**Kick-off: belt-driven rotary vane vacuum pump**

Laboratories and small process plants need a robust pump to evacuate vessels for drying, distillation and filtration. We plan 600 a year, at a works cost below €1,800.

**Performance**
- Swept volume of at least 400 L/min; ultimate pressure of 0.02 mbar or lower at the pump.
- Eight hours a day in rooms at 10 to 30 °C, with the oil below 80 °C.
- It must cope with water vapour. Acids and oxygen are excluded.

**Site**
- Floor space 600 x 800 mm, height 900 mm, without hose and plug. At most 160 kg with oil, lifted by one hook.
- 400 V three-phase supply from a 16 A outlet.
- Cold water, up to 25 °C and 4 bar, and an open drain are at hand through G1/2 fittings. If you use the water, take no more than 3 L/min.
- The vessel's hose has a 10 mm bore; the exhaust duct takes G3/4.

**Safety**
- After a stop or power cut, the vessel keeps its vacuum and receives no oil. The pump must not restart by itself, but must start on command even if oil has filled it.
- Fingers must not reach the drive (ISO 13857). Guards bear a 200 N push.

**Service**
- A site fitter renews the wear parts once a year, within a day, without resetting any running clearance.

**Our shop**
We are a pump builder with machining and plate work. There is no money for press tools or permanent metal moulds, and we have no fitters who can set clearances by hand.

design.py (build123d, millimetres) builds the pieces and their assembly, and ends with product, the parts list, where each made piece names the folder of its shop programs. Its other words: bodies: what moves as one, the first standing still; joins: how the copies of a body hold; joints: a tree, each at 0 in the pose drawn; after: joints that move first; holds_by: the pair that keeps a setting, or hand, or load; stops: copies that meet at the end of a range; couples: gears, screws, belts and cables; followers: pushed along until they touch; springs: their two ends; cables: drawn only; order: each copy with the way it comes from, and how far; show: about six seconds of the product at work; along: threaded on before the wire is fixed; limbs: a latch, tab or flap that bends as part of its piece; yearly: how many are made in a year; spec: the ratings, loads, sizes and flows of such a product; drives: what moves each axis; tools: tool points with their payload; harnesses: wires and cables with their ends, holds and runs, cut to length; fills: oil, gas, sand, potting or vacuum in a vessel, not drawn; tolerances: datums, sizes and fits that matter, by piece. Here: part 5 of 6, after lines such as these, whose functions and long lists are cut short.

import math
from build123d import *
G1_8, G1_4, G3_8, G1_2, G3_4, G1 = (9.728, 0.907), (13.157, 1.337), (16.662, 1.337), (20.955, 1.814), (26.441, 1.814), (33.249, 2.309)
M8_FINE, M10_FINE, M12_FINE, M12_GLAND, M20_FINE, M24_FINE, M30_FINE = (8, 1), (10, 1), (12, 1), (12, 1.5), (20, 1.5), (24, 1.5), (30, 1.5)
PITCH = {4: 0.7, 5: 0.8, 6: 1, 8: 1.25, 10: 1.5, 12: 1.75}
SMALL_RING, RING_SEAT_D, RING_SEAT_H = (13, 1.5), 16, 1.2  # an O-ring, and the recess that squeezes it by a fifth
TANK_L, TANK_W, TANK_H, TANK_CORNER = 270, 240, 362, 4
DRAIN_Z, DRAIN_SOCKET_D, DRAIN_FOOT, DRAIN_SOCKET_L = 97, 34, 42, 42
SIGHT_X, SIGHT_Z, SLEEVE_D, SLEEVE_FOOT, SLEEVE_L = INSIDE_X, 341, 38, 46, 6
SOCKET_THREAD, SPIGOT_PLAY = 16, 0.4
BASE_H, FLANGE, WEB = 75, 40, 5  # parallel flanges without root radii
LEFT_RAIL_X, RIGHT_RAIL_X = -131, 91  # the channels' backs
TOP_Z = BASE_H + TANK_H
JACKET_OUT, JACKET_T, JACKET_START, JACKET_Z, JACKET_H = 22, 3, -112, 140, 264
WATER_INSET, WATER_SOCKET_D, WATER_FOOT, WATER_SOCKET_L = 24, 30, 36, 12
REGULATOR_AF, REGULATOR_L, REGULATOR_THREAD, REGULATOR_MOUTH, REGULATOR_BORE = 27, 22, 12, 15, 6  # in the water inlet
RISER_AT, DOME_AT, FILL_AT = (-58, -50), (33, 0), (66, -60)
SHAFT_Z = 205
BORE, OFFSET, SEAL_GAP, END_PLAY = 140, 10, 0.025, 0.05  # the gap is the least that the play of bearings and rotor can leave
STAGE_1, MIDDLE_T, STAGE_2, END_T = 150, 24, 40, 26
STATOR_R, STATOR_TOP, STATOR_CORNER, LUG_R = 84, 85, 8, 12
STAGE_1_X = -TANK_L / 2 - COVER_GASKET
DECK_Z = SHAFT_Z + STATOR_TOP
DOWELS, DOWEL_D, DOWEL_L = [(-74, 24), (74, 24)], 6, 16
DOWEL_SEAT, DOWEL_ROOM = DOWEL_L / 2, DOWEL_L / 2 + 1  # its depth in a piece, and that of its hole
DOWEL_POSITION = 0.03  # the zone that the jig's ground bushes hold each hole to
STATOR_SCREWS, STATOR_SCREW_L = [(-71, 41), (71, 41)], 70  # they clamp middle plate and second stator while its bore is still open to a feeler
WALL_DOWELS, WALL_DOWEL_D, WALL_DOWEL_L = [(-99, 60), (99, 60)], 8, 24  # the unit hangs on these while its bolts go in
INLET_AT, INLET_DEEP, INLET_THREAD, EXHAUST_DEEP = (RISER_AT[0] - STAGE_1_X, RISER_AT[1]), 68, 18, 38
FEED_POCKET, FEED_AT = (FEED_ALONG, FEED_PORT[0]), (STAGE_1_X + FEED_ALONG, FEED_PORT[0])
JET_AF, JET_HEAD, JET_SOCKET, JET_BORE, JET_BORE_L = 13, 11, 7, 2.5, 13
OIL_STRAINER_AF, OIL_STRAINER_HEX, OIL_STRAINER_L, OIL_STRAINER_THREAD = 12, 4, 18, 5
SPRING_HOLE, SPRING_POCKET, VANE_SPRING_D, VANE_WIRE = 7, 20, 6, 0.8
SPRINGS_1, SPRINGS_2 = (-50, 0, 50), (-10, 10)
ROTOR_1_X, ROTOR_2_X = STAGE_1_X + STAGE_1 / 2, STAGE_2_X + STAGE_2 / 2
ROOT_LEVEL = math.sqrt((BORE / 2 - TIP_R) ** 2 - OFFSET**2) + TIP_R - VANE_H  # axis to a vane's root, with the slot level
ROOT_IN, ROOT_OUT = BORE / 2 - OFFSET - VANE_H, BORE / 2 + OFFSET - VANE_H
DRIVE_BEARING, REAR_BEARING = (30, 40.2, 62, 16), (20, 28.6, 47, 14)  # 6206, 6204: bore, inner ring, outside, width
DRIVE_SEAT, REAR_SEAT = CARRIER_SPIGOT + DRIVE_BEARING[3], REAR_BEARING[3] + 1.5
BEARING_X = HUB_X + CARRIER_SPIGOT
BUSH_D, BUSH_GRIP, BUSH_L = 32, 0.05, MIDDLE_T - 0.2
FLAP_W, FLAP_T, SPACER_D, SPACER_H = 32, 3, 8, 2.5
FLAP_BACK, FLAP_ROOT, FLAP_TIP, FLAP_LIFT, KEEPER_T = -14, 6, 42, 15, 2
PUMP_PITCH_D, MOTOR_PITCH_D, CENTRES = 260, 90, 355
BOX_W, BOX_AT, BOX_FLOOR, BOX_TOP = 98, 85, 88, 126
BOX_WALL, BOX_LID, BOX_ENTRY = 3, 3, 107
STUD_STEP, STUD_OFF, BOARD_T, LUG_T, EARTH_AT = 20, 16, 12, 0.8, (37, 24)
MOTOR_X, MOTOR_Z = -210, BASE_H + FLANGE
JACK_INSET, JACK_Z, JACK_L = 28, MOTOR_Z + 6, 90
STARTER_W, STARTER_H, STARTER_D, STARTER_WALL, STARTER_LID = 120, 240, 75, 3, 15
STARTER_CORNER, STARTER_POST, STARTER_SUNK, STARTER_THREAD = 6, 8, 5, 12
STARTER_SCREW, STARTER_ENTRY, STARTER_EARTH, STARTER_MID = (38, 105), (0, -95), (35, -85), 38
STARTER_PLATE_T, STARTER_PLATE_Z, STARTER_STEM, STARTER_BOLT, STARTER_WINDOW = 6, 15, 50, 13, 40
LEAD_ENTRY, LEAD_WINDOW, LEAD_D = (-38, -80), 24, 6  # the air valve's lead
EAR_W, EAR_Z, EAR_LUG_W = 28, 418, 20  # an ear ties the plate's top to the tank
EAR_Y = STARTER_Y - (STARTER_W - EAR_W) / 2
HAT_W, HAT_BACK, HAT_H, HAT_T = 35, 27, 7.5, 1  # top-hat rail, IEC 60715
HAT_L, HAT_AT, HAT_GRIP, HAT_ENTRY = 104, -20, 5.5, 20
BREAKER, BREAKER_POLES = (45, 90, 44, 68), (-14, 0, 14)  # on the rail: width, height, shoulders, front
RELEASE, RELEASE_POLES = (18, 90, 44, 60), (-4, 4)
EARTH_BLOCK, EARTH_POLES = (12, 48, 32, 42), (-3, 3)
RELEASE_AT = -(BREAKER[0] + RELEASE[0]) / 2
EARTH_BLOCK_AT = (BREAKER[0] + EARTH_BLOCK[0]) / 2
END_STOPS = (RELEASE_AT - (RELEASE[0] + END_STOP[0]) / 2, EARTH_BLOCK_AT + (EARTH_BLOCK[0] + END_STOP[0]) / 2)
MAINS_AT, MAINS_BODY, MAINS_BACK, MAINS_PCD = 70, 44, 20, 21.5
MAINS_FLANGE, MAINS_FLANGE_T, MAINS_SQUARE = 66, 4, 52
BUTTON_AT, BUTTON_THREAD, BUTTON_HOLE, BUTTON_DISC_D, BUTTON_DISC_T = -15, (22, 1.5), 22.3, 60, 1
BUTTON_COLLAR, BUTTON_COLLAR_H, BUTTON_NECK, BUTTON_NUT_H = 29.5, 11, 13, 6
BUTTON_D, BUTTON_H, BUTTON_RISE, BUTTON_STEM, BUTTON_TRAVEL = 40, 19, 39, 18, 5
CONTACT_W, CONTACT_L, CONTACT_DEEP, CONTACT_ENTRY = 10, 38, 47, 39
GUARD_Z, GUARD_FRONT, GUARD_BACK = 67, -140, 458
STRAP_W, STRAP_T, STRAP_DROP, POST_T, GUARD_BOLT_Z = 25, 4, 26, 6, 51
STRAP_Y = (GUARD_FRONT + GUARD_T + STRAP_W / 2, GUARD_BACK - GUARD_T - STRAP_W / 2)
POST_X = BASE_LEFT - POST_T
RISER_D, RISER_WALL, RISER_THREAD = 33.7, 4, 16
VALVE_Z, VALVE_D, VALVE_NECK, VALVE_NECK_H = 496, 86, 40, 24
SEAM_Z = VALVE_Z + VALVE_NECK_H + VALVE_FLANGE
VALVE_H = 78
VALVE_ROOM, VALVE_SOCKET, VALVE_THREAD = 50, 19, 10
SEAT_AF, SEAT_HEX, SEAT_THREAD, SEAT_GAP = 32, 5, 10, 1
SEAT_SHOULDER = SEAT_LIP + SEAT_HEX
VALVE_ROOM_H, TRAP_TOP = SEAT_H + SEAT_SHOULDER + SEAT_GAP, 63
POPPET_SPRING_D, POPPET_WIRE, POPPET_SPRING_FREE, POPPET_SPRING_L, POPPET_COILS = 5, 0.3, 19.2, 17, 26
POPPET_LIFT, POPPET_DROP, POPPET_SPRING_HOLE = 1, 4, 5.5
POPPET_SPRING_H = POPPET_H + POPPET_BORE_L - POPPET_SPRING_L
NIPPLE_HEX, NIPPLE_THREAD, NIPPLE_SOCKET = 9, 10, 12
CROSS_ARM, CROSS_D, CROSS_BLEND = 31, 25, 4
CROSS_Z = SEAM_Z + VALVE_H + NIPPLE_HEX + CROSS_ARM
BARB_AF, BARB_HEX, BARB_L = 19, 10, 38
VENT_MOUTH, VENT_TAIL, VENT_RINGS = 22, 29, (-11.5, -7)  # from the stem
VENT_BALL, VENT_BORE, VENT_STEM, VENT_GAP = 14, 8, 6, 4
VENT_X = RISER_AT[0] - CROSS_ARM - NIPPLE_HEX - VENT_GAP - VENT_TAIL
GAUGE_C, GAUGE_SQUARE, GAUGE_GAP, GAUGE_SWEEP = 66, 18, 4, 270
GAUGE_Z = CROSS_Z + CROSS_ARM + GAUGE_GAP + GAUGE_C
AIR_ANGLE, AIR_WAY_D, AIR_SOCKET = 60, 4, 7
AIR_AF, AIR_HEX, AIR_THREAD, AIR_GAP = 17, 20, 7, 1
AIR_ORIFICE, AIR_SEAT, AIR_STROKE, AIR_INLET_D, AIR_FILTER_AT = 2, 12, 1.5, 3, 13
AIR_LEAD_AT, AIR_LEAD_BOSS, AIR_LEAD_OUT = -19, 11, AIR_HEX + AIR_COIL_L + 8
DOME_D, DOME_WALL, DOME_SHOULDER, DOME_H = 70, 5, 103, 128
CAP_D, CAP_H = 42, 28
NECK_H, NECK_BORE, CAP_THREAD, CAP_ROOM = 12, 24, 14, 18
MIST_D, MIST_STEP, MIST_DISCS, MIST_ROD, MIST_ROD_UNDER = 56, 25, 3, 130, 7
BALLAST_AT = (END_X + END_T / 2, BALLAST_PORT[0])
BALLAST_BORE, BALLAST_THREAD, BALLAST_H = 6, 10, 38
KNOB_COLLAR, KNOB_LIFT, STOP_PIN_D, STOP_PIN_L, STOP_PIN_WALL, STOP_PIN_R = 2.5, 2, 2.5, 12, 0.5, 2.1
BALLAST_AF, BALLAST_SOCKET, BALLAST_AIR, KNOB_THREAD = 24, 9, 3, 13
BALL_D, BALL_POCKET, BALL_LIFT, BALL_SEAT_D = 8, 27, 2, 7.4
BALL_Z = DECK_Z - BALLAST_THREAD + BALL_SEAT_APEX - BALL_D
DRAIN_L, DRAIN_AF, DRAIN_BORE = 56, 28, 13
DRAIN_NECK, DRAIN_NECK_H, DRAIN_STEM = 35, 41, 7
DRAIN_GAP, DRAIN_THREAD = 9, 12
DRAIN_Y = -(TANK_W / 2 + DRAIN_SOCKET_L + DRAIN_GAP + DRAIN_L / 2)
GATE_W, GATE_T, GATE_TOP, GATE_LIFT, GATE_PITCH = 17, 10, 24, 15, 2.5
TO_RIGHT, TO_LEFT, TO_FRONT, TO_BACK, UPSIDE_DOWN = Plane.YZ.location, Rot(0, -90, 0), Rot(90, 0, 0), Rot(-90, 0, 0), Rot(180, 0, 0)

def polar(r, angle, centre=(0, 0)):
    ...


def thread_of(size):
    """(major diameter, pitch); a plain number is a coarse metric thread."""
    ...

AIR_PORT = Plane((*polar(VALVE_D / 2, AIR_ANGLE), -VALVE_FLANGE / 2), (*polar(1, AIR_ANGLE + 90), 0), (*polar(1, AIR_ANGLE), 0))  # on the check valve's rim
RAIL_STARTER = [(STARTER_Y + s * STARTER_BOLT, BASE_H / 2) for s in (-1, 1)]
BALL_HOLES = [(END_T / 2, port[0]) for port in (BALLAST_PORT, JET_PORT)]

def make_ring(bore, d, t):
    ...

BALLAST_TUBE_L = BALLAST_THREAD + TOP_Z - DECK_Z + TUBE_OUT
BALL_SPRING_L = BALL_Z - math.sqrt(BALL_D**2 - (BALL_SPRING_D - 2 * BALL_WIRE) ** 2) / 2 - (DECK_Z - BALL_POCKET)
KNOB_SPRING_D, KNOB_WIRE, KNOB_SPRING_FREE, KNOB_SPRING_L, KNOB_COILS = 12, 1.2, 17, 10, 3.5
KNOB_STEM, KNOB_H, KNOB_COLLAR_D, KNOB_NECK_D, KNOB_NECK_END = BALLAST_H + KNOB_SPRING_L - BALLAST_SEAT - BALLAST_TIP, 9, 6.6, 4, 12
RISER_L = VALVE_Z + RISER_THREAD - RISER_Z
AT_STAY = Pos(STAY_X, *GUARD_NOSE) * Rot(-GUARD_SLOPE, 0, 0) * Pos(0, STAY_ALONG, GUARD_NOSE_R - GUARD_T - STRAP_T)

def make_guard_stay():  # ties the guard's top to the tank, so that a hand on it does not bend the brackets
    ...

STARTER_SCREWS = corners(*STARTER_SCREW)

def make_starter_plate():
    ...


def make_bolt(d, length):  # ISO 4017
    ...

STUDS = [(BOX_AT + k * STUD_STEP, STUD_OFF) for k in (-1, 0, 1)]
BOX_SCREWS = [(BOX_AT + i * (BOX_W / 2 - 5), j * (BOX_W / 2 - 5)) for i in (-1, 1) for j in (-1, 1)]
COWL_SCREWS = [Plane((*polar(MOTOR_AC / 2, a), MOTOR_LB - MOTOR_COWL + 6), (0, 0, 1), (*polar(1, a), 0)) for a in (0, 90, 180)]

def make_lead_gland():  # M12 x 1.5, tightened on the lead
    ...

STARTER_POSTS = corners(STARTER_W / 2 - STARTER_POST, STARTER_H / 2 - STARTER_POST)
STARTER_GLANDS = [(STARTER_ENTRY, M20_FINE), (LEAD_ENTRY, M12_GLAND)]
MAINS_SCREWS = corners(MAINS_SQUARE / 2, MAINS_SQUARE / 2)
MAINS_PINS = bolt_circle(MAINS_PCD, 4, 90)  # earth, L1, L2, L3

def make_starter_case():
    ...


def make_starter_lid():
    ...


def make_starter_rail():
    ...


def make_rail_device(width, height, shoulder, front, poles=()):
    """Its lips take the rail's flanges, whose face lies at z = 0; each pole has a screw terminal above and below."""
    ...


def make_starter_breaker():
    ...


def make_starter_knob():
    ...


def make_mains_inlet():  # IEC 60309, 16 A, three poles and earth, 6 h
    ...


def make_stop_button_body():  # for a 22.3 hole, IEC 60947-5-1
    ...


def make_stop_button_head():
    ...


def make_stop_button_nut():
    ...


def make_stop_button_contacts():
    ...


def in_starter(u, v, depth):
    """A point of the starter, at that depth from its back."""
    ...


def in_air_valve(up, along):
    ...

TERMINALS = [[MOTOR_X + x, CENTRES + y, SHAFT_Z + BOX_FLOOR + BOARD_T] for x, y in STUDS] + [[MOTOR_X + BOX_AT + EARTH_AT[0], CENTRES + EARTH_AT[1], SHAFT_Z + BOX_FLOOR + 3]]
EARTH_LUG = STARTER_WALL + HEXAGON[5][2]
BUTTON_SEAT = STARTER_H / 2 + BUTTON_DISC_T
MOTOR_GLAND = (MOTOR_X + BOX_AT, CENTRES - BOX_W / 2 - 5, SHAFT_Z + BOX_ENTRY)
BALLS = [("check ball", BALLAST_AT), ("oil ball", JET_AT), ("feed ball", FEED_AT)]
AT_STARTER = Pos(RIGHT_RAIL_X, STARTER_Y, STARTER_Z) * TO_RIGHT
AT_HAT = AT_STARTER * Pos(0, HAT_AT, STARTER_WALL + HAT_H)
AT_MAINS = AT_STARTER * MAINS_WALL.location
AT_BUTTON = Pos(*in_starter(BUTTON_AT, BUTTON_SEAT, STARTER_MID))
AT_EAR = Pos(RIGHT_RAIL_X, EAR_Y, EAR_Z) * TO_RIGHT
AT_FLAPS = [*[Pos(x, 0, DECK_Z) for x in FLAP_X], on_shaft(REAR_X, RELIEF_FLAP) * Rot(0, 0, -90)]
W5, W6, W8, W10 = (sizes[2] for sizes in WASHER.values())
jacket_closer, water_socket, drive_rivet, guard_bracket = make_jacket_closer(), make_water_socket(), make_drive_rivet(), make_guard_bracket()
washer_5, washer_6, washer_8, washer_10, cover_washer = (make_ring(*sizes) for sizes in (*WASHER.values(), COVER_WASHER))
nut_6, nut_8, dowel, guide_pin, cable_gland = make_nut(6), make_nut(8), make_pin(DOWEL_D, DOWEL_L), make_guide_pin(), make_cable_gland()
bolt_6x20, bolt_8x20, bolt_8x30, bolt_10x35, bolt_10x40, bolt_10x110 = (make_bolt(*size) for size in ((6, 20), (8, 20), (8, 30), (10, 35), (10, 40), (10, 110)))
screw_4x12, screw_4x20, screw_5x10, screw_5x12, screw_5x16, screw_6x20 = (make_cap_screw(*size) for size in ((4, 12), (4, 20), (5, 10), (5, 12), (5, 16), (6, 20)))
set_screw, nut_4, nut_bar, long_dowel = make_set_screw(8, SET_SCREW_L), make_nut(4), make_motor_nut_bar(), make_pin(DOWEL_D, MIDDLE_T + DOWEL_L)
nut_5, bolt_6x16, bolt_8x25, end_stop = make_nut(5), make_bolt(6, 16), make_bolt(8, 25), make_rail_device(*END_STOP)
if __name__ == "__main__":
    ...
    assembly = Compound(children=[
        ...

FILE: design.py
        *[Pos(POST_X, y, GUARD_Z) * guard_bracket for y in STRAP_Y],  # Guard bracket
        *[Pos(POST_X - STRAP_T, y, GUARD_BOLT_Z) * TO_LEFT * washer_6 for y in STRAP_Y],  # Guard washer
        *[Pos(POST_X - STRAP_T - W6, y, GUARD_BOLT_Z) * TO_LEFT * bolt_6x20 for y in STRAP_Y],  # Guard bolt
        AT_STAY * make_guard_stay(),  # Guard stay-1
        AT_STAY * Pos(0, 0, STRAP_T) * washer_6,  # Stay washer-1
        AT_STAY * Pos(0, 0, STRAP_T + W6) * make_bolt(6, 12),  # Stay bolt-1

        AT_STARTER * Pos(0, 0, -STARTER_PLATE_T) * make_starter_plate(),  # Starter plate-1
        *[Pos(RIGHT_RAIL_X - STARTER_PLATE_T, *p) * TO_LEFT * bolt_8x25 for p in RAIL_STARTER],  # Starter bolt
        *[Pos(RIGHT_RAIL_X + WEB, *p) * TO_RIGHT * washer_8 for p in RAIL_STARTER],  # Starter washer
        *[Pos(RIGHT_RAIL_X + WEB + W8, *p) * TO_RIGHT * nut_8 for p in RAIL_STARTER],  # Starter nut
        AT_EAR * washer_6,  # Ear washer-1
        AT_EAR * Pos(0, 0, W6) * bolt_6x16,  # Ear bolt-1
        AT_STARTER * Pos(*STARTER_EARTH, -STARTER_PLATE_T) * UPSIDE_DOWN * make_bolt(5, 25),  # Frame earth stud-1
        *[AT_STARTER * Pos(*STARTER_EARTH, depth) * nut_5 for depth in (STARTER_WALL, EARTH_LUG + LUG_T)],  # Earth nut
        AT_STARTER * make_starter_case(),  # Starter case-1
        *[AT_STARTER * Pos(*p, STARTER_WALL) * screw_5x10 for p in STARTER_SCREWS],  # Starter screw
        AT_HAT * make_starter_rail(),  # Starter rail-1
        AT_HAT * make_starter_breaker(),  # Starter breaker-1
        AT_HAT * Pos(RELEASE_AT, 0) * make_rail_device(*RELEASE, RELEASE_POLES),  # Starter release-1
        AT_HAT * Pos(EARTH_BLOCK_AT, 0) * make_rail_device(*EARTH_BLOCK, EARTH_POLES),  # Starter earth terminal-1
        *[AT_HAT * Pos(u, 0) * end_stop for u in END_STOPS],  # Starter end stop
        AT_STARTER * Pos(0, 0, STARTER_D) * make_starter_lid(),  # Starter lid-1
        *[AT_STARTER * Pos(*p, STARTER_D + STARTER_LID - STARTER_SUNK) * screw_4x20 for p in STARTER_POSTS],  # Starter lid screw
        AT_STARTER * Pos(0, HAT_AT, STARTER_D + STARTER_LID + 0.1) * make_starter_knob(),  # Starter knob-1
        AT_MAINS * make_mains_inlet(),  # Mains inlet-1
        *[AT_MAINS * Pos(*p, MAINS_FLANGE_T) * screw_4x12 for p in MAINS_SCREWS],  # Mains inlet screw
        *[AT_MAINS * Pos(*p, -STARTER_WALL) * UPSIDE_DOWN * nut_4 for p in MAINS_SCREWS],  # Mains inlet nut
        AT_BUTTON * UPSIDE_DOWN * make_ring(BUTTON_HOLE, BUTTON_DISC_D, BUTTON_DISC_T),  # Stop button disc-1
        AT_BUTTON * make_stop_button_body(),  # Stop button body-1
        AT_BUTTON * make_stop_button_head(),  # Stop button head-1
        AT_BUTTON * Pos(0, 0, -BUTTON_DISC_T - STARTER_WALL) * UPSIDE_DOWN * make_stop_button_nut(),  # Stop button nut-1
        AT_BUTTON * make_stop_button_contacts(),  # Stop button contacts-1
        AT_STARTER * Pos(*STARTER_ENTRY) * UPSIDE_DOWN * cable_gland,  # Cable gland-1
        Pos(*MOTOR_GLAND) * TO_FRONT * cable_gland,  # Cable gland-2
        AT_STARTER * Pos(*LEAD_ENTRY) * UPSIDE_DOWN * make_lead_gland(),  # Lead gland-1
    ])


# ---------------------------------------------------------------- product

BLUE = "#0f9cc8 paint"
STEEL, SHEET, IRON, STAINLESS, BRASS, NBR = "mild steel S235", "steel DC01", "cast iron", "stainless steel 304", "brass C360", "rubber NBR"
MOTOR = "three-phase induction motor, frame 90L on feet, with terminal board, 1.5 kW, 1420 rpm, 400 V, 3.5 A"
STARTER = "enclosed manual motor starter switch 400 V, circuit breaker with overload 2.5-4 A, undervoltage release 400 V, IP55"
BUTTON = "emergency stop push button 22 mm, mushroom 40, latching, 1 NC contact for 400 V"
GAUGE = "vacuum gauge 100, 0 to 760 mmHg, G3/8 below"
VENT = "ball valve G1/4, female, short lever, DN 8"
AIR_VALVE = "solenoid valve 2/2 for vacuum, direct acting, open at rest, G1/8, orifice 2, with filter, double-insulated coil 400 V AC 5 W with lead"
DRAIN = "brass gate valve G1/2, female, handwheel, DN 15"
SIGHT = "oil sight glass G3/4, hexagon 34, with reflector"
X, Y, Z, NX, NY, NZ = [1, 0, 0], [0, 1, 0], [0, 0, 1], [-1, 0, 0], [0, -1, 0], [0, 0, -1]


def made(material, finish, *names, **more):
    return {name: {"folder": name.lower().replace(" ", "_"), "material": material, "finish": finish, **more} for name in names}


def unit(name, material, finish, grams, **more):
    return {"bought": name, "material": material, "finish": finish, "grams": grams, **more}


def thread(is_male, size, start, end):
    start, end = ([0, 0, p] if isinstance(p, (int, float)) else list(p) for p in (start, end))
    return {"male": is_male, "d": size[0], "pitch": size[1], "from": start, "to": end}


def male(size, start, end):
    return thread(True, size, start, end)


def female(size, start, end):
    return thread(False, size, start, end)


def pocket_threads(places):
    return [female(M10_FINE, *[(y, STATOR_TOP - depth, x) for depth in (0, BALLAST_THREAD + 2)]) for x, y in places]


def dowelled(bore, *middles):
    """A casting of the pumping unit: its H7 dowel holes, about these places along the shaft, count from its ground face and its finished bore."""
    holes = [[*place, z] for z in middles for place in DOWELS]
    return {"datums": [[*polar((BORE / 2 + STATOR_R) / 2, -45, (0, -OFFSET)), 0], bore, holes[0]],
            "features": [{"at": hole, "size": "H7", "position": DOWEL_POSITION, "ra": 0.8} for hole in holes]}


def copies(name, last, first=1):
    return [f"{name}-{k}" for k in range(first, last + 1)]


def one(*names):
    return [f"{name}-1" for name in names]


def joined(how, hosts, others):
    return [[other, host, how] for host in hosts for other in others]


def put(names, way=None, travel=40, **more):
    return {"put": [names] if isinstance(names, str) else names, **({"from": way, "travel": travel} if way else {}), **more}


def group(name, *steps):
    return {"group": name, "steps": list(steps)}


def ferrule(copy, at, out):
    return {"on": copy, "by": "ferrule", "at": at, "out": out}


def on_rail(copy, device, u, side):
    """A device's terminal, above (1) or below (-1) the rail."""
    return ferrule(copy, in_starter(u, HAT_AT + side * device[1] / 2, STARTER_WALL + HAT_H + HAT_ENTRY), [0, 0, side])


def lead(name, net, colour, ends, stretches):
    """Single cores inside the starter, from terminal to terminal; each stretch is (amps, free length, points it is led over)."""
    keys = list(ends)
    spans = list(zip(keys, keys[1:], stretches))
    return {"name": name, "after": "Earth nut-1", "ends": ends,
            "runs": [[a, *way, b] for a, b, (amps, *way) in spans],
            "wires": [[net, f"{a}.1", f"{b}.1", f"1.5 mm2 {colour}", amps] for a, b, (amps, *way) in spans]}


VANES = [("front vane", "Long vane-1", "First stator-1", ROTOR_1_X, NY, ROOT_LEVEL), ("back vane", "Long vane-2", "First stator-1", ROTOR_1_X, Y, ROOT_LEVEL),
         ("top vane", "Short vane-1", "Second stator-1", ROTOR_2_X, Z, ROOT_IN), ("bottom vane", "Short vane-2", "Second stator-1", ROTOR_2_X, NZ, ROOT_OUT)]
DRAIN_TURN, KNOB_TURN = 360 * GATE_LIFT / GATE_PITCH, 360 * KNOB_LIFT / M8_FINE[1]
CORES = [("U", "brown", 3.5), ("V", "black", 3.5), ("W", "grey", 3.5), ("PE", "green-yellow", 0)]
MAINS = [ferrule("Mains inlet-1", in_starter(STARTER_W / 2 - MAINS_BACK, MAINS_AT - v, STARTER_MID + w), NY) for w, v in MAINS_PINS]
LINE = [on_rail("Starter breaker-1", BREAKER, u, 1) for u in BREAKER_POLES]  # each takes two cores
COIL = [on_rail("Starter release-1", RELEASE, RELEASE_AT + u, 1) for u in RELEASE_POLES]
CONTACT = [ferrule("Stop button contacts-1", in_starter(BUTTON_AT, BUTTON_SEAT - CONTACT_ENTRY, STARTER_MID + s * CONTACT_L / 2), [s, 0, 0]) for s in (-1, 1)]
EARTH_IN, EARTH_MOTOR, EARTH_FRAME = (on_rail("Starter earth terminal-1", EARTH_BLOCK, EARTH_BLOCK_AT + EARTH_POLES[k], side) for k, side in ((0, 1), (0, -1), (1, -1)))
FRAME_STUD = {"on": "Frame earth stud-1", "by": "ring M5", "at": in_starter(*STARTER_EARTH, EARTH_LUG), "out": Z, "row": X}
BARB_END = [RISER_AT[0] + CROSS_ARM + BARB_HEX + BARB_L - 2, RISER_AT[1], CROSS_Z]
INLET_PORT = [(INLET_AT[1], STATOR_TOP - depth, INLET_AT[0]) for depth in (0, INLET_THREAD)]
JET_THREADS = [male(M10_FINE, 0, BALLAST_THREAD), female(M8_FINE, BALLAST_THREAD + JET_HEAD, BALLAST_THREAD + JET_HEAD - JET_SOCKET)]
LEAD_CORES = [("U", "brown", 0.02), ("V", "black", 0.02)]
LEAD_TIE = [RIGHT_RAIL_X - STARTER_PLATE_T - POST_T - LEAD_D / 2, (TANK_W / 2 + EAR_Y) / 2, EAR_Z]
RUNNING = {"air valve": AIR_STROKE}
FRONT_STAYS, END_STAYS, BACK_STAYS = copies("Jacket stay", 6), copies("Jacket stay", 12, 7), copies("Jacket stay", 16, 13)

product = {
    "name": "Belt-driven rotary vane vacuum pump",
    "yearly": 600,
    "pieces": {
        **made(STEEL, BLUE, "Left rail", "Right rail", "Front cross member", "Rear cross member", "Front motor rail", "Rear motor rail", "Motor nut bar", "Jack lug"),
        **made(STEEL, BLUE, "Guard post", "Guard bracket", "Guard stay", "Stay lug", "Starter plate", "Starter lug", "Hood shutter", "Hub shroud", "Lifting boss"),
        **made(STEEL, BLUE, "Tank floor", "Drive wall", "End wall", "Front wall", "Back wall", "Tank foot", "Water jacket", "Jacket closer", "Name pad", "Lid", "Riser flange", "Seal carrier"),
        **made(STEEL, "grey paint", "Long ledge", "Short ledge", "Runner"),  # epoxy, for the wet exhaust over the oil
        **made(STEEL, "grey paint", "Jacket divider", "Jacket stay"),  # the welded jacket is flooded with epoxy paint and drained
        **made(STEEL, BLUE, "Water socket", threads=[female(G1_2, WATER_SOCKET_L, -JACKET_T)]),
        **made(STEEL, BLUE, "Drain socket", threads=[female(G1_2, DRAIN_SOCKET_L, DRAIN_SOCKET_L - SOCKET_THREAD)]),
        **made(STEEL, BLUE, "Sight sleeve", threads=[female(G3_4, SLEEVE_L, SLEEVE_L - SOCKET_THREAD)]),
        **made(STEEL, BLUE, "Riser", threads=[male(G1, 0, RISER_THREAD), male(G1, RISER_L, RISER_L - RISER_THREAD)]),
        **made(STEEL, BLUE, "Exhaust cap", threads=[female(G1, 0, CAP_THREAD), female(G3_4, CAP_H, CAP_ROOM)]),
        **made(SHEET, BLUE, "Guard face", "Guard rim", "Guard floor", "Guard back", "Guard hood"),
        **made(SHEET, "grey paint", "Splash baffle"),
        **made(SHEET, "steel", "Flap keeper"),
        **made("steel C45", "steel", "Flap spacer"),
        **made("aluminium 5052-H32", "aluminium", "Nameplate"),
        **made(IRON, BLUE, "Drive cover", "Pump pulley", "Motor pulley"),
        **made(IRON, BLUE, "Exhaust dome", threads=[male(G1, DOME_H + NECK_H, DOME_H)]),
        **made(IRON, IRON, "First stator", threads=[female(G1, *INLET_PORT), *pocket_threads([FEED_POCKET])]),
        **made(IRON, IRON, "Second stator", "Middle plate", "First rotor", "Second rotor"),
        **made("alloy steel 42CrMo4", "bright steel", "Pump shaft"),
        **made("steel C45", "bright steel", "Guide pin"),
        **made("phenolic laminate", "#7a4a24 plastic", "Long vane", "Short vane"),
        **made("spring steel", "steel", "First vane spring", "Second vane spring"),
        **made(STAINLESS, "stainless steel", "Ball spring", "Knob spring", "Poppet spring", "Mist disc", "Inlet strainer"),
        **made("phosphor bronze", "bronze", "Middle bush"),
        **made("vulcanised fibre", "#9aa5b0 plastic", "Cover gasket"),
        **made(NBR, "black rubber", "Lid gasket", "Dome gasket", "Gland gasket", "Exhaust flap", "Poppet facing", "Ballast tip"),
        **made(BRASS, "brass", "Oil jet", threads=JET_THREADS),
        **made(BRASS, "brass", "Ballast tube", threads=[male(M10_FINE, 0, BALLAST_THREAD), male(M12_FINE, BALLAST_TUBE_L, BALLAST_TUBE_L - BALLAST_THREAD)]),
        **made(BRASS, "brass", "Ballast body", threads=[female(M12_FINE, RING_SEAT_H, BALLAST_SOCKET), female(M8_FINE, BALLAST_H, BALLAST_H - KNOB_THREAD)]),
        **made(BRASS, "brass", "Ballast knob", threads=[male(M8_FINE, KNOB_NECK_END, KNOB_STEM)]),
        **made(IRON, IRON, "End plate", threads=pocket_threads(BALL_HOLES)),
        **made(STAINLESS, "polished stainless steel", "Check valve base",
               threads=[female(G1, VALVE_Z - SEAM_Z, VALVE_Z - SEAM_Z + VALVE_SOCKET), female(G1_8, AIR_PORT.origin, AIR_PORT.offset(-AIR_SOCKET).origin)]),
        **made(STAINLESS, "polished stainless steel", "Check valve housing",
               threads=[female(G3_8, VALVE_H, VALVE_H - NIPPLE_SOCKET), female(M30_FINE, VALVE_ROOM_H, VALVE_ROOM_H + SEAT_THREAD)]),
        **made(BRASS, "brass", "Valve seat", threads=[male(M30_FINE, SEAT_SHOULDER + SEAT_THREAD, SEAT_SHOULDER)]),
        **made(STAINLESS, "polished stainless steel", "Hose barb", threads=[male(G3_8, 0, -NIPPLE_THREAD)]),
        **made("aluminium 6061-T6", "aluminium", "Poppet"),
        **made(STAINLESS, "stainless steel", "Poppet pin"),
        **made(BRASS, "brass", "Fine oil jet", threads=JET_THREADS),

        "Drive rivet": unit("grooved pin 2 x 4, round head, steel, ISO 8746", "mild steel", "zinc steel", 0.15),
        "Foot washer": {"bought": "ISO7089 M8"},
        "Foot bolt": {"bought": "ISO4017 M8x30"},
        "Foot nut washer": {"bought": "ISO7089 M8"},
        "Foot nut": {"bought": "ISO4032 M8"},
        "Cover washer": unit("large or penny washer ISO7093 M10, 30 x 2.5, zinc steel", "mild steel", BLUE, 12.2),
        "Cover bolt": {"bought": "ISO4017 M10x35", "finish": BLUE},
        "Stator bolt": {"bought": "ISO4017 M10x40", "finish": BLUE},
        "Oilway plug": {"bought": "ISO4026 M10x10"},
        "Carrier screw": {"bought": "ISO4762 M6x20"},
        "Tie washer": {"bought": "ISO7089 M10"},
        "Tie bolt": {"bought": "ISO4017 M10x110"},
        "Stator screw": {"bought": f"ISO4762 M6x{STATOR_SCREW_L}"},
        "Dowel": {"bought": f"ISO2338 {DOWEL_D}x{DOWEL_L}"},
        "Long dowel": {"bought": f"ISO2338 {DOWEL_D}x{MIDDLE_T + DOWEL_L}"},
        "Diamond pin": unit("diamond locating dowel pin 6 x 16, shank p6, head f7, steel, hardened and ground", "tool steel O1", "bright steel", 2.6),
        "Wall dowel": {"bought": f"ISO2338 {WALL_DOWEL_D}x{WALL_DOWEL_L}"},
        "Stop pin": unit("slotted spring pin ISO 8752 2.5 x 12, heavy duty, 4.38 kN", "spring steel", "oiled spring steel", 0.29, flexible=True),
        "Flap screw": {"bought": "ISO4762 M5x12"},
        "Lid washer": {"bought": "ISO7089 M8", "finish": BLUE},
        "Lid bolt": {"bought": "ISO4017 M8x20", "finish": BLUE},
        "Mist rod": {"bought": f"ROD M6x{MIST_ROD}", "material": STAINLESS, "finish": "stainless steel"},
        "Mist nut": {"bought": "ISO4032 M6", "material": STAINLESS, "finish": "stainless steel"},
        "Dome screw": {"bought": "ISO4762 M5x16", "finish": BLUE},
        "Flange screw": {"bought": "ISO4762 M5x16", "finish": BLUE},
        "Check valve screw": {"bought": "ISO4762 M6x20", "material": STAINLESS, "finish": "stainless steel"},
        "Motor washer": {"bought": "ISO7089 M8"},
        "Motor bolt": {"bought": "ISO4017 M8x30"},
        "Jack screw": {"bought": f"ISO4017 M8x{JACK_L}"},
        "Jack lock nut": {"bought": "ISO4032 M8"},
        "Motor cover screw": {"bought": "ISO4762 M4x12"},
        "Terminal nut": {"bought": "ISO4032 M4", "material": "brass", "finish": "brass"},
        "Set screw": {"bought": "ISO4026 M8x10"},
        "Guard washer": {"bought": "ISO7089 M6"},
        "Guard bolt": {"bought": "ISO4017 M6x20"},
        "Stay washer": {"bought": "ISO7089 M6"},
        "Stay bolt": {"bought": "ISO4017 M6x12"},
        "Guard back screw": {"bought": "ISO4762 M5x10"},
        "Guard back washer": {"bought": "ISO7089 M6"},
        "Guard back bolt": {"bought": "ISO4017 M6x16"},
        "Guard back nut": {"bought": "ISO4032 M6"},
        "Hood washer": {"bought": "ISO7089 M6"},
        "Hood bolt": {"bought": "ISO4017 M6x16"},
        "Hood nut": {"bought": "ISO4032 M6"},
        "Shutter washer": {"bought": "ISO7089 M5"},
        "Shutter screw": {"bought": "ISO4762 M5x10"},
        "Starter bolt": {"bought": "ISO4017 M8x25"},
        "Starter washer": {"bought": "ISO7089 M8"},
        "Starter nut": {"bought": "ISO4032 M8"},
        "Ear washer": {"bought": "ISO7089 M6"},
        "Ear bolt": {"bought": "ISO4017 M6x16"},
        "Starter screw": {"bought": "ISO4762 M5x10"},
        "Starter lid screw": {"bought": "ISO4762 M4x20"},
        "Mains inlet screw": {"bought": "ISO4762 M4x12"},
        "Mains inlet nut": {"bought": "ISO4032 M4"},
        "Frame earth stud": {"bought": "ISO4017 M5x25"},
        "Earth nut": {"bought": "ISO4032 M5"},
        "Long key": unit("parallel key DIN6885 A 8 x 7 x 50, steel C45", "steel C45", "bright steel", 21.2),
        "Short key": unit("parallel key DIN6885 A 8 x 7 x 32, steel C45", "steel C45", "bright steel", 13.3),
        "Drive circlip": unit("shaft circlip DIN 471 30 x 1.5, groove 28.6 x 1.6", "spring steel", "blackened spring steel", 3.2, flexible=True),
        "Rear circlip": unit("shaft circlip DIN 471 20 x 1.2, groove 19 x 1.3", "spring steel", "blackened spring steel", 1.3, flexible=True),
        "Drive bearing inner": {"bought": "BEARING 6206"},
        "Drive bearing outer": {"bought": "BEARING 6206"},
        "Rear bearing inner": {"bought": "BEARING 6204"},
        "Rear bearing outer": {"bought": "BEARING 6204"},
        "Shaft seal": unit("rotary shaft seal 30 x 47 x 7, type A, nbr", NBR, "black rubber", 15.8),
        "Inner shaft seal": unit("rotary shaft seal 28 x 40 x 6, pressure type BABSL, for vacuum and to 10 bar, nbr", NBR, "black rubber", 11),
        "Carrier O-ring": {"bought": "ORING 58x2", "material": NBR},
        "Stator bolt O-ring": {"bought": "ORING 13x1.5", "material": NBR},
        "Riser O-ring": {"bought": "ORING 33x3", "material": NBR},
        "Check valve O-ring": {"bought": "ORING 55x2.5", "material": NBR},
        "Ballast O-ring": {"bought": "ORING 18x1.5", "material": NBR},
        "Check ball": {"bought": f"BALL {BALL_D}", "material": STAINLESS, "finish": "stainless steel"},
        "V-belt": unit("V-belt A, 13 x 8, inside length 1250", "rubber", "black rubber", 134, flexible=True),
        "Guard mesh": unit("welded steel wire mesh 33.5 x 38, wire 2.5", STEEL, "#62c4de paint", 170),  # mesh and screen are welded to order, as no stock mesh has this pitch
        "Window screen": unit("welded steel wire mesh 33.5 x 7.6, wire 0.8, cut 479 x 170", STEEL, BLUE, 53),
        "Oil strainer": unit("suction strainer M8 x 1, brass, gauze 0.15", "brass", "brass", 10, threads=[male(M8_FINE, 0, -OIL_STRAINER_THREAD)]),
        "Fill plug": unit("screw plug DIN910 M24x1.5, steel, hexagon head 22", STEEL, "zinc steel", 96, threads=[male(M24_FINE, -2, -14)]),
        "Fill plug ring": unit("flat sealing ring DIN 7603 24 x 29 x 2, copper, for M24", "copper, annealed", "copper", 3.6),
        "Sight glass ring": unit("flat sealing ring DIN 7603 27 x 32 x 2, copper, for M27", "copper, annealed", "copper", 4),  # G3/4 takes the same ring
        "Sight glass body": unit(SIGHT, "aluminium", "aluminium", 22, threads=[male(G3_4, 0, -12)]),
        "Sight glass reflector": unit(SIGHT, "aluminium", "aluminium", 0.4),
        "Sight glass pane": unit(SIGHT, "glass", "clear", 5),
        "Stack nipple": unit("hexagon pipe nipple G3/8, stainless", STAINLESS, "stainless steel", 46, threads=[male(G3_8, 0, -NIPPLE_THREAD), male(G3_8, NIPPLE_HEX, NIPPLE_HEX + NIPPLE_THREAD)]),
        "Vent nipple": unit("reducing hexagon pipe nipple G3/8 to G1/4, stainless", STAINLESS, "stainless steel", 40,
                            threads=[male(G3_8, 0, -NIPPLE_THREAD), male(G1_4, NIPPLE_HEX, NIPPLE_HEX + NIPPLE_THREAD + VENT_GAP)]),
        "Cross": unit("pipe cross fitting G3/8, female, stainless", STAINLESS, "polished stainless steel", 240,
                      threads=[female(G3_8, *[[r * v for v in way] for r in (CROSS_ARM, CROSS_ARM - NIPPLE_SOCKET)]) for way in (X, NX, Z, NZ)]),
        "Vent body": unit(VENT, "brass", "nickel", 95, threads=[female(G1_4, (s * end, 0, 0), (s * (end - NIPPLE_THREAD - 1), 0, 0)) for s, end in ((-1, VENT_MOUTH), (1, VENT_TAIL))]),
        "Vent ball": unit(VENT, "brass", "nickel", 14),
        "Vent lever": unit(VENT, "steel", "zinc steel", 13),
        "Vent grip": unit(VENT, "PVC", "#d8343c plastic", 2),
        "Air valve body": unit(AIR_VALVE, "brass", "nickel", 50, threads=[male(G1_8, 0, -AIR_THREAD)]),
        "Air valve plunger": unit(AIR_VALVE, "stainless steel 430", "stainless steel", 6),
        "Air valve filter": unit(AIR_VALVE, "sintered bronze", "bronze", 2),
        "Air valve coil": unit(AIR_VALVE, "PA6", "black plastic", 60),
        "Air valve nut": unit(AIR_VALVE, "PA6", "black plastic", 1),
        "Gauge stem": unit(GAUGE, "brass", "brass", 70, threads=[male(G3_8, (0, -GAUGE_C, 0), (0, -GAUGE_C - GAUGE_GAP - NIPPLE_THREAD, 0))]),
        "Gauge case": unit(GAUGE, STEEL, "#3d474f paint", 200),
        "Gauge dial": unit(GAUGE, "aluminium", "white paint", 10),
        "Gauge dial screw": unit(GAUGE, "steel", "blackened steel", 0.1),
        "Gauge pointer": unit(GAUGE, "aluminium", "black paint", 0.3),
        "Drain nipple": unit("pipe nipple G1/2 x 33, steel", STEEL, BLUE, 43, threads=[male(G1_2, 0, 2 * DRAIN_THREAD + DRAIN_GAP)]),
        "Drain body": unit(DRAIN, "brass", "brass", 230, threads=[female(G1_2, (0, s * DRAIN_L / 2, 0), (0, s * (DRAIN_L / 2 - DRAIN_THREAD - 1), 0)) for s in (-1, 1)]),
        "Drain bonnet": unit(DRAIN, "brass", "brass", 80),
        "Drain gate": unit(DRAIN, "brass", "brass", 30, threads=[female((DRAIN_STEM, GATE_PITCH), GATE_TOP, -4)]),
        "Drain stem": unit(DRAIN, "brass", "brass", 30, threads=[male((DRAIN_STEM, GATE_PITCH), 12, GATE_TOP + GATE_LIFT)]),
        "Drain wheel": unit(DRAIN, "aluminium", "#e21f2b paint", 45),
        "Drain wheel nut": unit(DRAIN, "steel", "zinc steel", 1.2),
        "Flow regulator": unit("water flow regulator G1/2, male to female, brass, 2 L/min within 15 %, 1 to 10 bar", "brass", "brass", 104,
                               threads=[male(G1_2, 0, -REGULATOR_THREAD), female(G1_2, REGULATOR_L, REGULATOR_L - REGULATOR_MOUTH)]),
        "Motor housing": unit(MOTOR, "aluminium", BLUE, 10020, threads=[
            female(M20_FINE, (-BOX_W / 2 - 5, BOX_ENTRY, BOX_AT), (BOX_WALL - BOX_W / 2, BOX_ENTRY, BOX_AT)),
            *[female((4, PITCH[4]), (y, BOX_TOP, x), (y, BOX_TOP - 10, x)) for x, y in BOX_SCREWS],
            *[female((4, PITCH[4]), seat.offset(-4).origin, seat.offset(-14).origin) for seat in COWL_SCREWS]]),
        "Motor cowl": unit(MOTOR, "mild steel", BLUE, 450),
        "Motor shaft": unit(MOTOR, "steel C45", "steel", 4350),
        "Motor box lid": unit(MOTOR, "aluminium", BLUE, 110),

        "Motor terminal board": unit(MOTOR, "bakelite", "white plastic", 48, threads=[male((4, PITCH[4]), *[(y, BOX_FLOOR + BOARD_T + h, x) for h in (0, 7)]) for x, y in STUDS]),
        "Motor earth stud": unit(MOTOR, "brass", "brass", 2, threads=[male((4, PITCH[4]), 0, 7)]),
        "Starter case": unit(STARTER, "PC", "light grey plastic", 330, threads=[
            *[female(size, (*entry, 0), (*entry, 2 * STARTER_WALL)) for entry, size in STARTER_GLANDS],
            *[female(thread_of(4), (*p, STARTER_D), (*p, STARTER_D - STARTER_THREAD)) for p in STARTER_POSTS]]),
        "Starter rail": unit(STARTER, "mild steel", "zinc steel", 37),
        "Starter breaker": unit(STARTER, "PA6", "dark grey plastic", 290),
        "Starter release": unit(STARTER, "PA6", "grey plastic", 120),
        "Starter earth terminal": unit(STARTER, "PA6", "green plastic", 26),
        "Starter end stop": unit(STARTER, "PA6", "grey plastic", 8),
        "Starter lid": unit(STARTER, "PC", "light grey plastic", 135),
        "Starter knob": unit(STARTER, "PA6", "black plastic", 14),
        "Mains inlet": unit("mains inlet IEC 60309, panel mounted, 400 V, 16 A, 3P+E, IP44", "PA6", "red plastic", 120),
        "Stop button disc": unit("yellow backing disc 60 for a 22 mm button", "PC", "yellow plastic", 3),
        "Stop button body": unit(BUTTON, "PA6", "black plastic", 14, threads=[male(BUTTON_THREAD, -BUTTON_NECK, 0)]),
        "Stop button head": unit(BUTTON, "PA6", "red plastic", 14),
        "Stop button nut": unit(BUTTON, "PA6", "grey plastic", 4, threads=[female(BUTTON_THREAD, 0, BUTTON_NUT_H)]),
        "Stop button contacts": unit(BUTTON, "PA6", "grey plastic", 17),
        "Cable gland": unit("cable gland M20 x 1.5, cable 7 to 13 mm, nylon, IP68", "pa6", "light grey plastic", 13, threads=[male(M20_FINE, 0, -8)]),
        "Lead gland": unit("cable gland M12 x 1.5, 15 across flats, cable 3 to 6.5 mm, nylon, IP68", "pa6", "light grey plastic", 4, threads=[male(M12_GLAND, 0, -8)]),
    },
    "bodies": {
        "frame": one("Left rail"),
        "rotor": one("Pump shaft", "First rotor", "Second rotor", "Short key", "Drive bearing inner", "Rear bearing inner", "Drive circlip", "Rear circlip", "Pump pulley", "Set screw") + copies("Long key", 2),
        "motor rotor": one("Motor shaft", "Motor pulley") + ["Set screw-2"],
        "front vane": ["Long vane-1", *copies("Guide pin", 3), *copies("First vane spring", 3)],
        "back vane": ["Long vane-2"],
        "top vane": ["Short vane-1"],
        "bottom vane": ["Short vane-2", *copies("Guide pin", 5, 4), *copies("Second vane spring", 2)],
        "poppet": one("Poppet", "Poppet facing"),
        "vent lever": one("Vent ball", "Vent lever", "Vent grip"),
        "drain wheel": one("Drain stem", "Drain wheel", "Drain wheel nut"),
        "drain gate": one("Drain gate"),
        "ballast knob": one("Ballast knob", "Ballast tip"),
        "check ball": one("Check ball"),
        "oil ball": ["Check ball-2"],
        "feed ball": ["Check ball-3"],
        "air valve": one("Air valve plunger"),
        "pointer": one("Gauge pointer"),
        "starter knob": one("Starter knob"),
        "stop button": one("Stop button head"),
    },
    "joins": [  # the welds are MIG fillets, and run all round on tank and jacket; before painting they are dressed by hand, and so are the sawn ends and plate edges beside them
        *joined("weld", one("Left rail", "Right rail"), one("Front cross member", "Rear cross member", "Front motor rail", "Rear motor rail")),
        *joined("weld", one("Front motor rail"), copies("Jack lug", 2)),
        *joined("weld", one("Left rail"), copies("Guard post", 2)),
        *joined("weld", one("Tank floor"), one("Drive wall", "End wall", "Front wall", "Back wall")),
        *joined("weld", one("Drive wall", "End wall"), one("Front wall", "Back wall") + copies("Long ledge", 2) + copies("Runner", 2)),
        *joined("weld", one("Front wall"), one("Long ledge", "Drain socket", "Sight sleeve") + copies("Tank foot", 2) + FRONT_STAYS),
        *joined("weld", one("End wall"), END_STAYS),
        *joined("weld", one("Back wall"), ["Long ledge-2", "Stay lug-1", "Starter lug-1", *copies("Tank foot", 4, 3), *BACK_STAYS]),
        ["Short ledge-1", "Drive wall-1", "weld"],
        ["Short ledge-2", "End wall-1", "weld"],
        *joined("weld", copies("Long ledge", 2), copies("Short ledge", 2)),
        *joined("weld", one("Front wall", "End wall", "Back wall"), copies("Jacket closer", 2)),
        *joined("weld", one("Water jacket"), one("Front wall", "Back wall", "Sight sleeve", "Name pad", "Jacket divider") + copies("Jacket closer", 2) + copies("Water socket", 2)),
        *joined("weld", one("Water jacket"), FRONT_STAYS + END_STAYS + BACK_STAYS),
        *joined("weld", one("Lid"), one("Splash baffle", "Lifting boss")),
        *joined("weld", one("Guard face"), one("Guard rim", "Window screen", "Guard floor")),  # the floor is tacked, and all mesh is spot-welded
        *joined("weld", one("Guard rim", "Guard floor"), copies("Guard bracket", 2)),
        ["Guard stay-1", "Guard rim-1", "weld"],
        ["Guard mesh-1", "Window screen-1", "weld"],
        ["Hub shroud-1", "Hood shutter-1", "weld"],
        *joined("press", one("Name pad"), copies("Drive rivet", 4)),
        *joined("press", one("Drive wall"), copies("Wall dowel", 2)),
        *joined("press", one("Pump shaft"), one("Drive bearing inner", "Rear bearing inner")),
        ["Shaft seal-1", "Seal carrier-1", "press"],
        ["Inner shaft seal-1", "Drive cover-1", "press"],
        ["Middle bush-1", "Middle plate-1", "press"],
        *[[pin, plate, "press"] for pin, plate in zip(copies("Diamond pin", 4), one("Drive cover", "Middle plate", "Middle plate", "End plate"))],
        *joined("press", ["Long vane-1"], copies("Guide pin", 3)),
        *joined("press", ["Short vane-2"], copies("Guide pin", 5, 4)),
        ["Stop pin-1", "Ballast body-1", "press"],
        ["Poppet pin-1", "Check valve base-1", "press"],
        ["Poppet facing-1", "Poppet-1", "glue"],
        ["Ballast tip-1", "Ballast knob-1", "glue"],
    ],
    "joints": [
        {"name": "motor", "type": "hinge", "on": "frame", "moves": "motor rotor", "at": [MOTOR_X, CENTRES, SHAFT_Z], "axis": X},
        {"name": "rotor", "type": "hinge", "on": "frame", "moves": "rotor", "at": [BEARING_X, 0, SHAFT_Z], "axis": X},
        *[{"name": name, "type": "slide", "on": "rotor", "moves": name, "at": [x, 0, SHAFT_Z], "axis": way, "range": [ROOT_IN - root, ROOT_OUT - root]} for name, _, _, x, way, root in VANES],
        {"name": "poppet", "type": "slide", "on": "frame", "moves": "poppet", "at": [*RISER_AT, SEAM_Z], "axis": Z, "range": [-POPPET_DROP, POPPET_LIFT], "holds_by": "load"},
        {"name": "air valve", "type": "slide", "on": "frame", "moves": "air valve", "at": in_air_valve(0, AIR_SEAT), "axis": list(-AIR_PORT.z_dir), "range": [0, AIR_STROKE]},
        {"name": "vent lever", "type": "hinge", "on": "frame", "moves": "vent lever", "at": [VENT_X, RISER_AT[1], CROSS_Z], "axis": NZ, "range": [0, 90], "holds_by": one("Vent ball", "Vent body")},
        {"name": "drain wheel", "type": "hinge", "on": "frame", "moves": "drain wheel", "at": [0, DRAIN_Y, DRAIN_Z + DRAIN_NECK_H], "axis": Z, "range": [0, DRAIN_TURN], "holds_by": one("Drain stem", "Drain bonnet")},
        {"name": "drain gate", "type": "slide", "on": "frame", "moves": "drain gate", "at": [0, DRAIN_Y, DRAIN_Z], "axis": Z, "range": [0, GATE_LIFT]},
        {"name": "ballast knob", "type": "screw", "pitch": M8_FINE[1], "on": "frame", "moves": "ballast knob", "at": [*BALLAST_AT, TOP_Z + BALLAST_H], "axis": Z, "range": [0, KNOB_TURN],
         "holds_by": one("Knob spring", "Ballast knob")},
        *[{"name": name, "type": "slide", "on": "frame", "moves": name, "at": [*at, BALL_Z], "axis": NZ, "range": [0, BALL_LIFT], "holds_by": "load"} for name, at in BALLS],
        {"name": "pointer", "type": "hinge", "on": "frame", "moves": "pointer", "at": [*RISER_AT, GAUGE_Z], "axis": NY, "range": [0, GAUGE_SWEEP], "holds_by": "load"},
        {"name": "starter knob", "type": "hinge", "on": "frame", "moves": "starter knob", "at": in_starter(0, HAT_AT, STARTER_D + STARTER_LID), "axis": NX, "range": [0, 90],
         "holds_by": one("Starter knob", "Starter breaker")},
        {"name": "stop button", "type": "slide", "on": "frame", "moves": "stop button", "at": in_starter(BUTTON_AT, BUTTON_SEAT, STARTER_MID), "axis": NZ, "range": [0, BUTTON_TRAVEL],
         "holds_by": one("Stop button head", "Stop button body")},
    ],
    "stops": [
        {"joint": "poppet", "at": POPPET_LIFT, "between": one("Poppet facing", "Valve seat")},
        {"joint": "poppet", "at": -POPPET_DROP, "between": one("Poppet", "Poppet pin")},
        {"joint": "drain gate", "at": 0, "between": one("Drain gate", "Drain body")},
        {"joint": "drain gate", "at": GATE_LIFT, "between": one("Drain gate", "Drain bonnet")},
        {"joint": "ballast knob", "at": 0, "between": one("Ballast tip", "Ballast body")},
        {"joint": "ballast knob", "at": KNOB_TURN, "between": one("Ballast knob", "Stop pin")},
        {"joint": "check ball", "at": 0, "between": one("Check ball", "Ballast tube")},
        {"joint": "oil ball", "at": 0, "between": ["Check ball-2", "Oil jet-1"]},
        {"joint": "feed ball", "at": 0, "between": ["Check ball-3", "Fine oil jet-1"]},
    ],
    "couples": [
        {"follows": "rotor", "drive": "motor", "between": one("Pump pulley", "Motor pulley"), "belt": "V-belt-1"},
        {"follows": "drain gate", "drive": "drain wheel", "ratio": GATE_PITCH / 360, "between": one("Drain gate", "Drain stem"), "left": True},
    ],
    "followers": [{"joint": name, "between": [vane, stator], "toward": 1} for name, vane, stator, *_ in VANES],
    "springs": [
        *[{"copy": f"First vane spring-{k}", "from": ["front vane", [ROTOR_1_X + x, -ROOT_LEVEL - SPRING_POCKET, SHAFT_Z]], "to": ["back vane", [ROTOR_1_X + x, ROOT_LEVEL + SPRING_POCKET, SHAFT_Z]]}
          for k, x in enumerate(SPRINGS_1, 1)],
        *[{"copy": f"Second vane spring-{k}", "from": ["bottom vane", [ROTOR_2_X + x, 0, SHAFT_Z - ROOT_OUT - SPRING_POCKET]], "to": ["top vane", [ROTOR_2_X + x, 0, SHAFT_Z + ROOT_IN + SPRING_POCKET]]}
          for k, x in enumerate(SPRINGS_2, 1)],
        *[{"copy": f"Ball spring-{k}", "from": ["frame", [*at, DECK_Z - BALL_POCKET]], "to": [name, [*at, DECK_Z - BALL_POCKET + BALL_SPRING_L]]} for k, (name, at) in enumerate(BALLS, 1)],
        {"copy": "Knob spring-1", "from": ["frame", [*BALLAST_AT, TOP_Z + BALLAST_H]], "to": ["ballast knob", [*BALLAST_AT, TOP_Z + BALLAST_H + KNOB_SPRING_L]]},
        {"copy": "Poppet spring-1", "from": ["frame", [*RISER_AT, SEAM_Z + POPPET_SPRING_H]], "to": ["poppet", [*RISER_AT, SEAM_Z + POPPET_SPRING_H + POPPET_SPRING_L]]},
    ],
    "limbs": [{"name": f"flap {k}", "of": f"Exhaust flap-{k}", "box": [[-FLAP_W, FLAP_ROOT, -1], [FLAP_W, FLAP_TIP + 1, FLAP_T + 1]],
               "at": list((at * Pos(0, FLAP_ROOT, FLAP_T)).position), "axis": [round(v) for v in at.x_axis.direction], "range": [0, FLAP_LIFT]} for k, at in enumerate(AT_FLAPS, 1)],
    "drives": [{"joint": "motor", "by": one("Motor housing", "Motor shaft"), "rated": 10.09, "peak": 23, "speed": 1420 * 6, "brake": False},
               {"joint": "air valve", "by": one("Air valve body", "Air valve plunger"), "rated": 4, "peak": 6, "speed": 100, "brake": False}],
    "tools": [{"on": "Hose barb-1", "at": BARB_END, "payload_kg": 1}],  # the user's vacuum hose
    # Supply: 400 V three-phase, 50 Hz, 3.5 A, from the user's 16 A coupler on the mains inlet.
    # Motor: inlet, three line leads, breaker (three poles, overload and short circuit), one 4 x 1.5 cable, windings in star.
    # Stop: L1, the stop button's closed contact, the undervoltage release's coil, L2. The button or a power cut trips the breaker, and only the knob starts it again.
    # Air valve: 400 V, 0.02 A, from two of the breaker's motor terminals (twin ferrules) by its own 2 x 0.75 lead; it falls open whenever the motor loses its supply.
    # Earth: inlet, earth terminal, and from this a core each to the motor's stud and the frame's.
    "harnesses": [
        lead("Line lead 1", "L1", "brown", {"inlet": MAINS[1], "breaker": LINE[0], "button": CONTACT[0]}, [(3.5, 75), (0.01, 72)]),
        lead("Line lead 2", "L2", "black", {"inlet": MAINS[2], "breaker": LINE[1], "coil": COIL[1]}, [(3.5, 75), (0.01, 56, in_starter(BREAKER_POLES[0], 46, 42))]),
        lead("Line lead 3", "L3", "grey", {"inlet": MAINS[3], "breaker": LINE[2]}, [(3.5, 56)]),
        lead("Stop lead", "STOP", "red", {"button": CONTACT[1], "coil": COIL[0]}, [(0.01, 85)]),
        lead("Earth lead", "PE", "green-yellow", {"inlet": MAINS[0], "terminal": EARTH_IN}, [(0, 62)]),
        lead("Frame earth lead", "PE", "green-yellow", {"terminal": EARTH_FRAME, "stud": FRAME_STUD}, [(0, 36)]),
        {"name": "Motor cable", "after": "Cable gland-2",
         "ends": {
             "breaker": {**on_rail("Starter breaker-1", BREAKER, 0, -1), "row": Y, "pitch": BREAKER_POLES[2]},
             "earth": EARTH_MOTOR,
             "near": {"by": "strip", "at": in_starter(*STARTER_ENTRY, 10), "along": NX},
             "far": {"by": "strip", "at": [MOTOR_GLAND[0], MOTOR_GLAND[1] + 10, MOTOR_GLAND[2]], "along": Y},
             "branch": {"by": "strip", "at": in_starter(*LEAD_ENTRY, 10), "along": NX},
             "valve": {"on": "Air valve coil-1", "by": "mould", "at": in_air_valve(AIR_LEAD_AT, AIR_LEAD_OUT), "out": list(AIR_PORT.z_dir)},
             **{f"stud{k}": {"on": "Motor terminal board-1" if k < 4 else "Motor earth stud-1", "by": "ring M4", "at": at, "out": NY, "row": Z} for k, at in enumerate(TERMINALS, 1)}},
         "holds": {
             "gland1": {"by": "Cable gland-1", "at": in_starter(*STARTER_ENTRY, -18), "along": NX},
             "gland2": {"by": "Cable gland-2", "at": [MOTOR_GLAND[0], MOTOR_GLAND[1] - 18, MOTOR_GLAND[2]], "along": Y},
             "gland3": {"by": "Lead gland-1", "at": in_starter(*LEAD_ENTRY, -14), "along": NX},
             "tie": {"tie": "Starter lug-1", "at": LEAD_TIE, "along": [0, *polar(1, 135)]}},
         "runs": [{"via": ["breaker", 37, "near"], "cover": "sleeve"}, ["earth", 70, "near"], ["near", 28, "gland1", 310, "gland2", 28, "far"], *[["far", mm, f"stud{k}"] for k, mm in enumerate((56, 51, 56, 75), 1)],
                  ["breaker", 53, "branch"], ["branch", 24, "gland3", 268, "tie", 175, "valve"]],
         "wires": [*[[net, f"breaker.{k}" if amps else "earth.1", f"near.{k}", f"1.5 mm2 {colour}", amps] for k, (net, colour, amps) in enumerate(CORES, 1)],
                   *[[net, f"far.{k}", f"stud{k}.1", f"1.5 mm2 {colour}", amps] for k, (net, colour, amps) in enumerate(CORES, 1)],
                   *[[net, f"breaker.{k}", f"branch.{k}", f"0.75 mm2 {colour}", amps] for k, (net, colour, amps) in enumerate(LEAD_CORES, 1)]],
         "cables": [{"kind": "4x1.5 black cable", "d": 8, "from": "near", "to": "far", "cores": [[net, str(k), str(k), colour, amps] for k, (net, colour, amps) in enumerate(CORES, 1)]},
                    {"kind": "2x0.75 black cable", "d": LEAD_D, "from": "branch", "to": "valve",
                     "cores": [[net, str(k), str(k), colour, amps] for k, (net, colour, amps) in enumerate(LEAD_CORES, 1)]}]},
    ],
    "tolerances": {
        "Drive cover": dowelled([DRIVE_BEARING[2] / 2, 0, BEARING_X - STAGE_1_X], -DOWEL_SEAT / 2),
        "First stator": dowelled([0, -OFFSET - BORE / 2, STAGE_1 / 2], DOWEL_SEAT / 2, STAGE_1 - DOWEL_SEAT / 2),
        "Middle plate": dowelled([BUSH_D / 2, 0, MIDDLE_T / 2], MIDDLE_T / 2),
        "Second stator": dowelled([0, -OFFSET - BORE / 2, STAGE_2 / 2], DOWEL_SEAT / 2, STAGE_2 - DOWEL_SEAT / 2),
        "End plate": dowelled([REAR_BEARING[2] / 2, 0, END_T - REAR_SEAT / 2], DOWEL_SEAT / 2),
    },
    "fills": [{"in": "Tank floor-1", "of": "mineral oil", "litres": 8.8}],  # to the middle of the sight glass
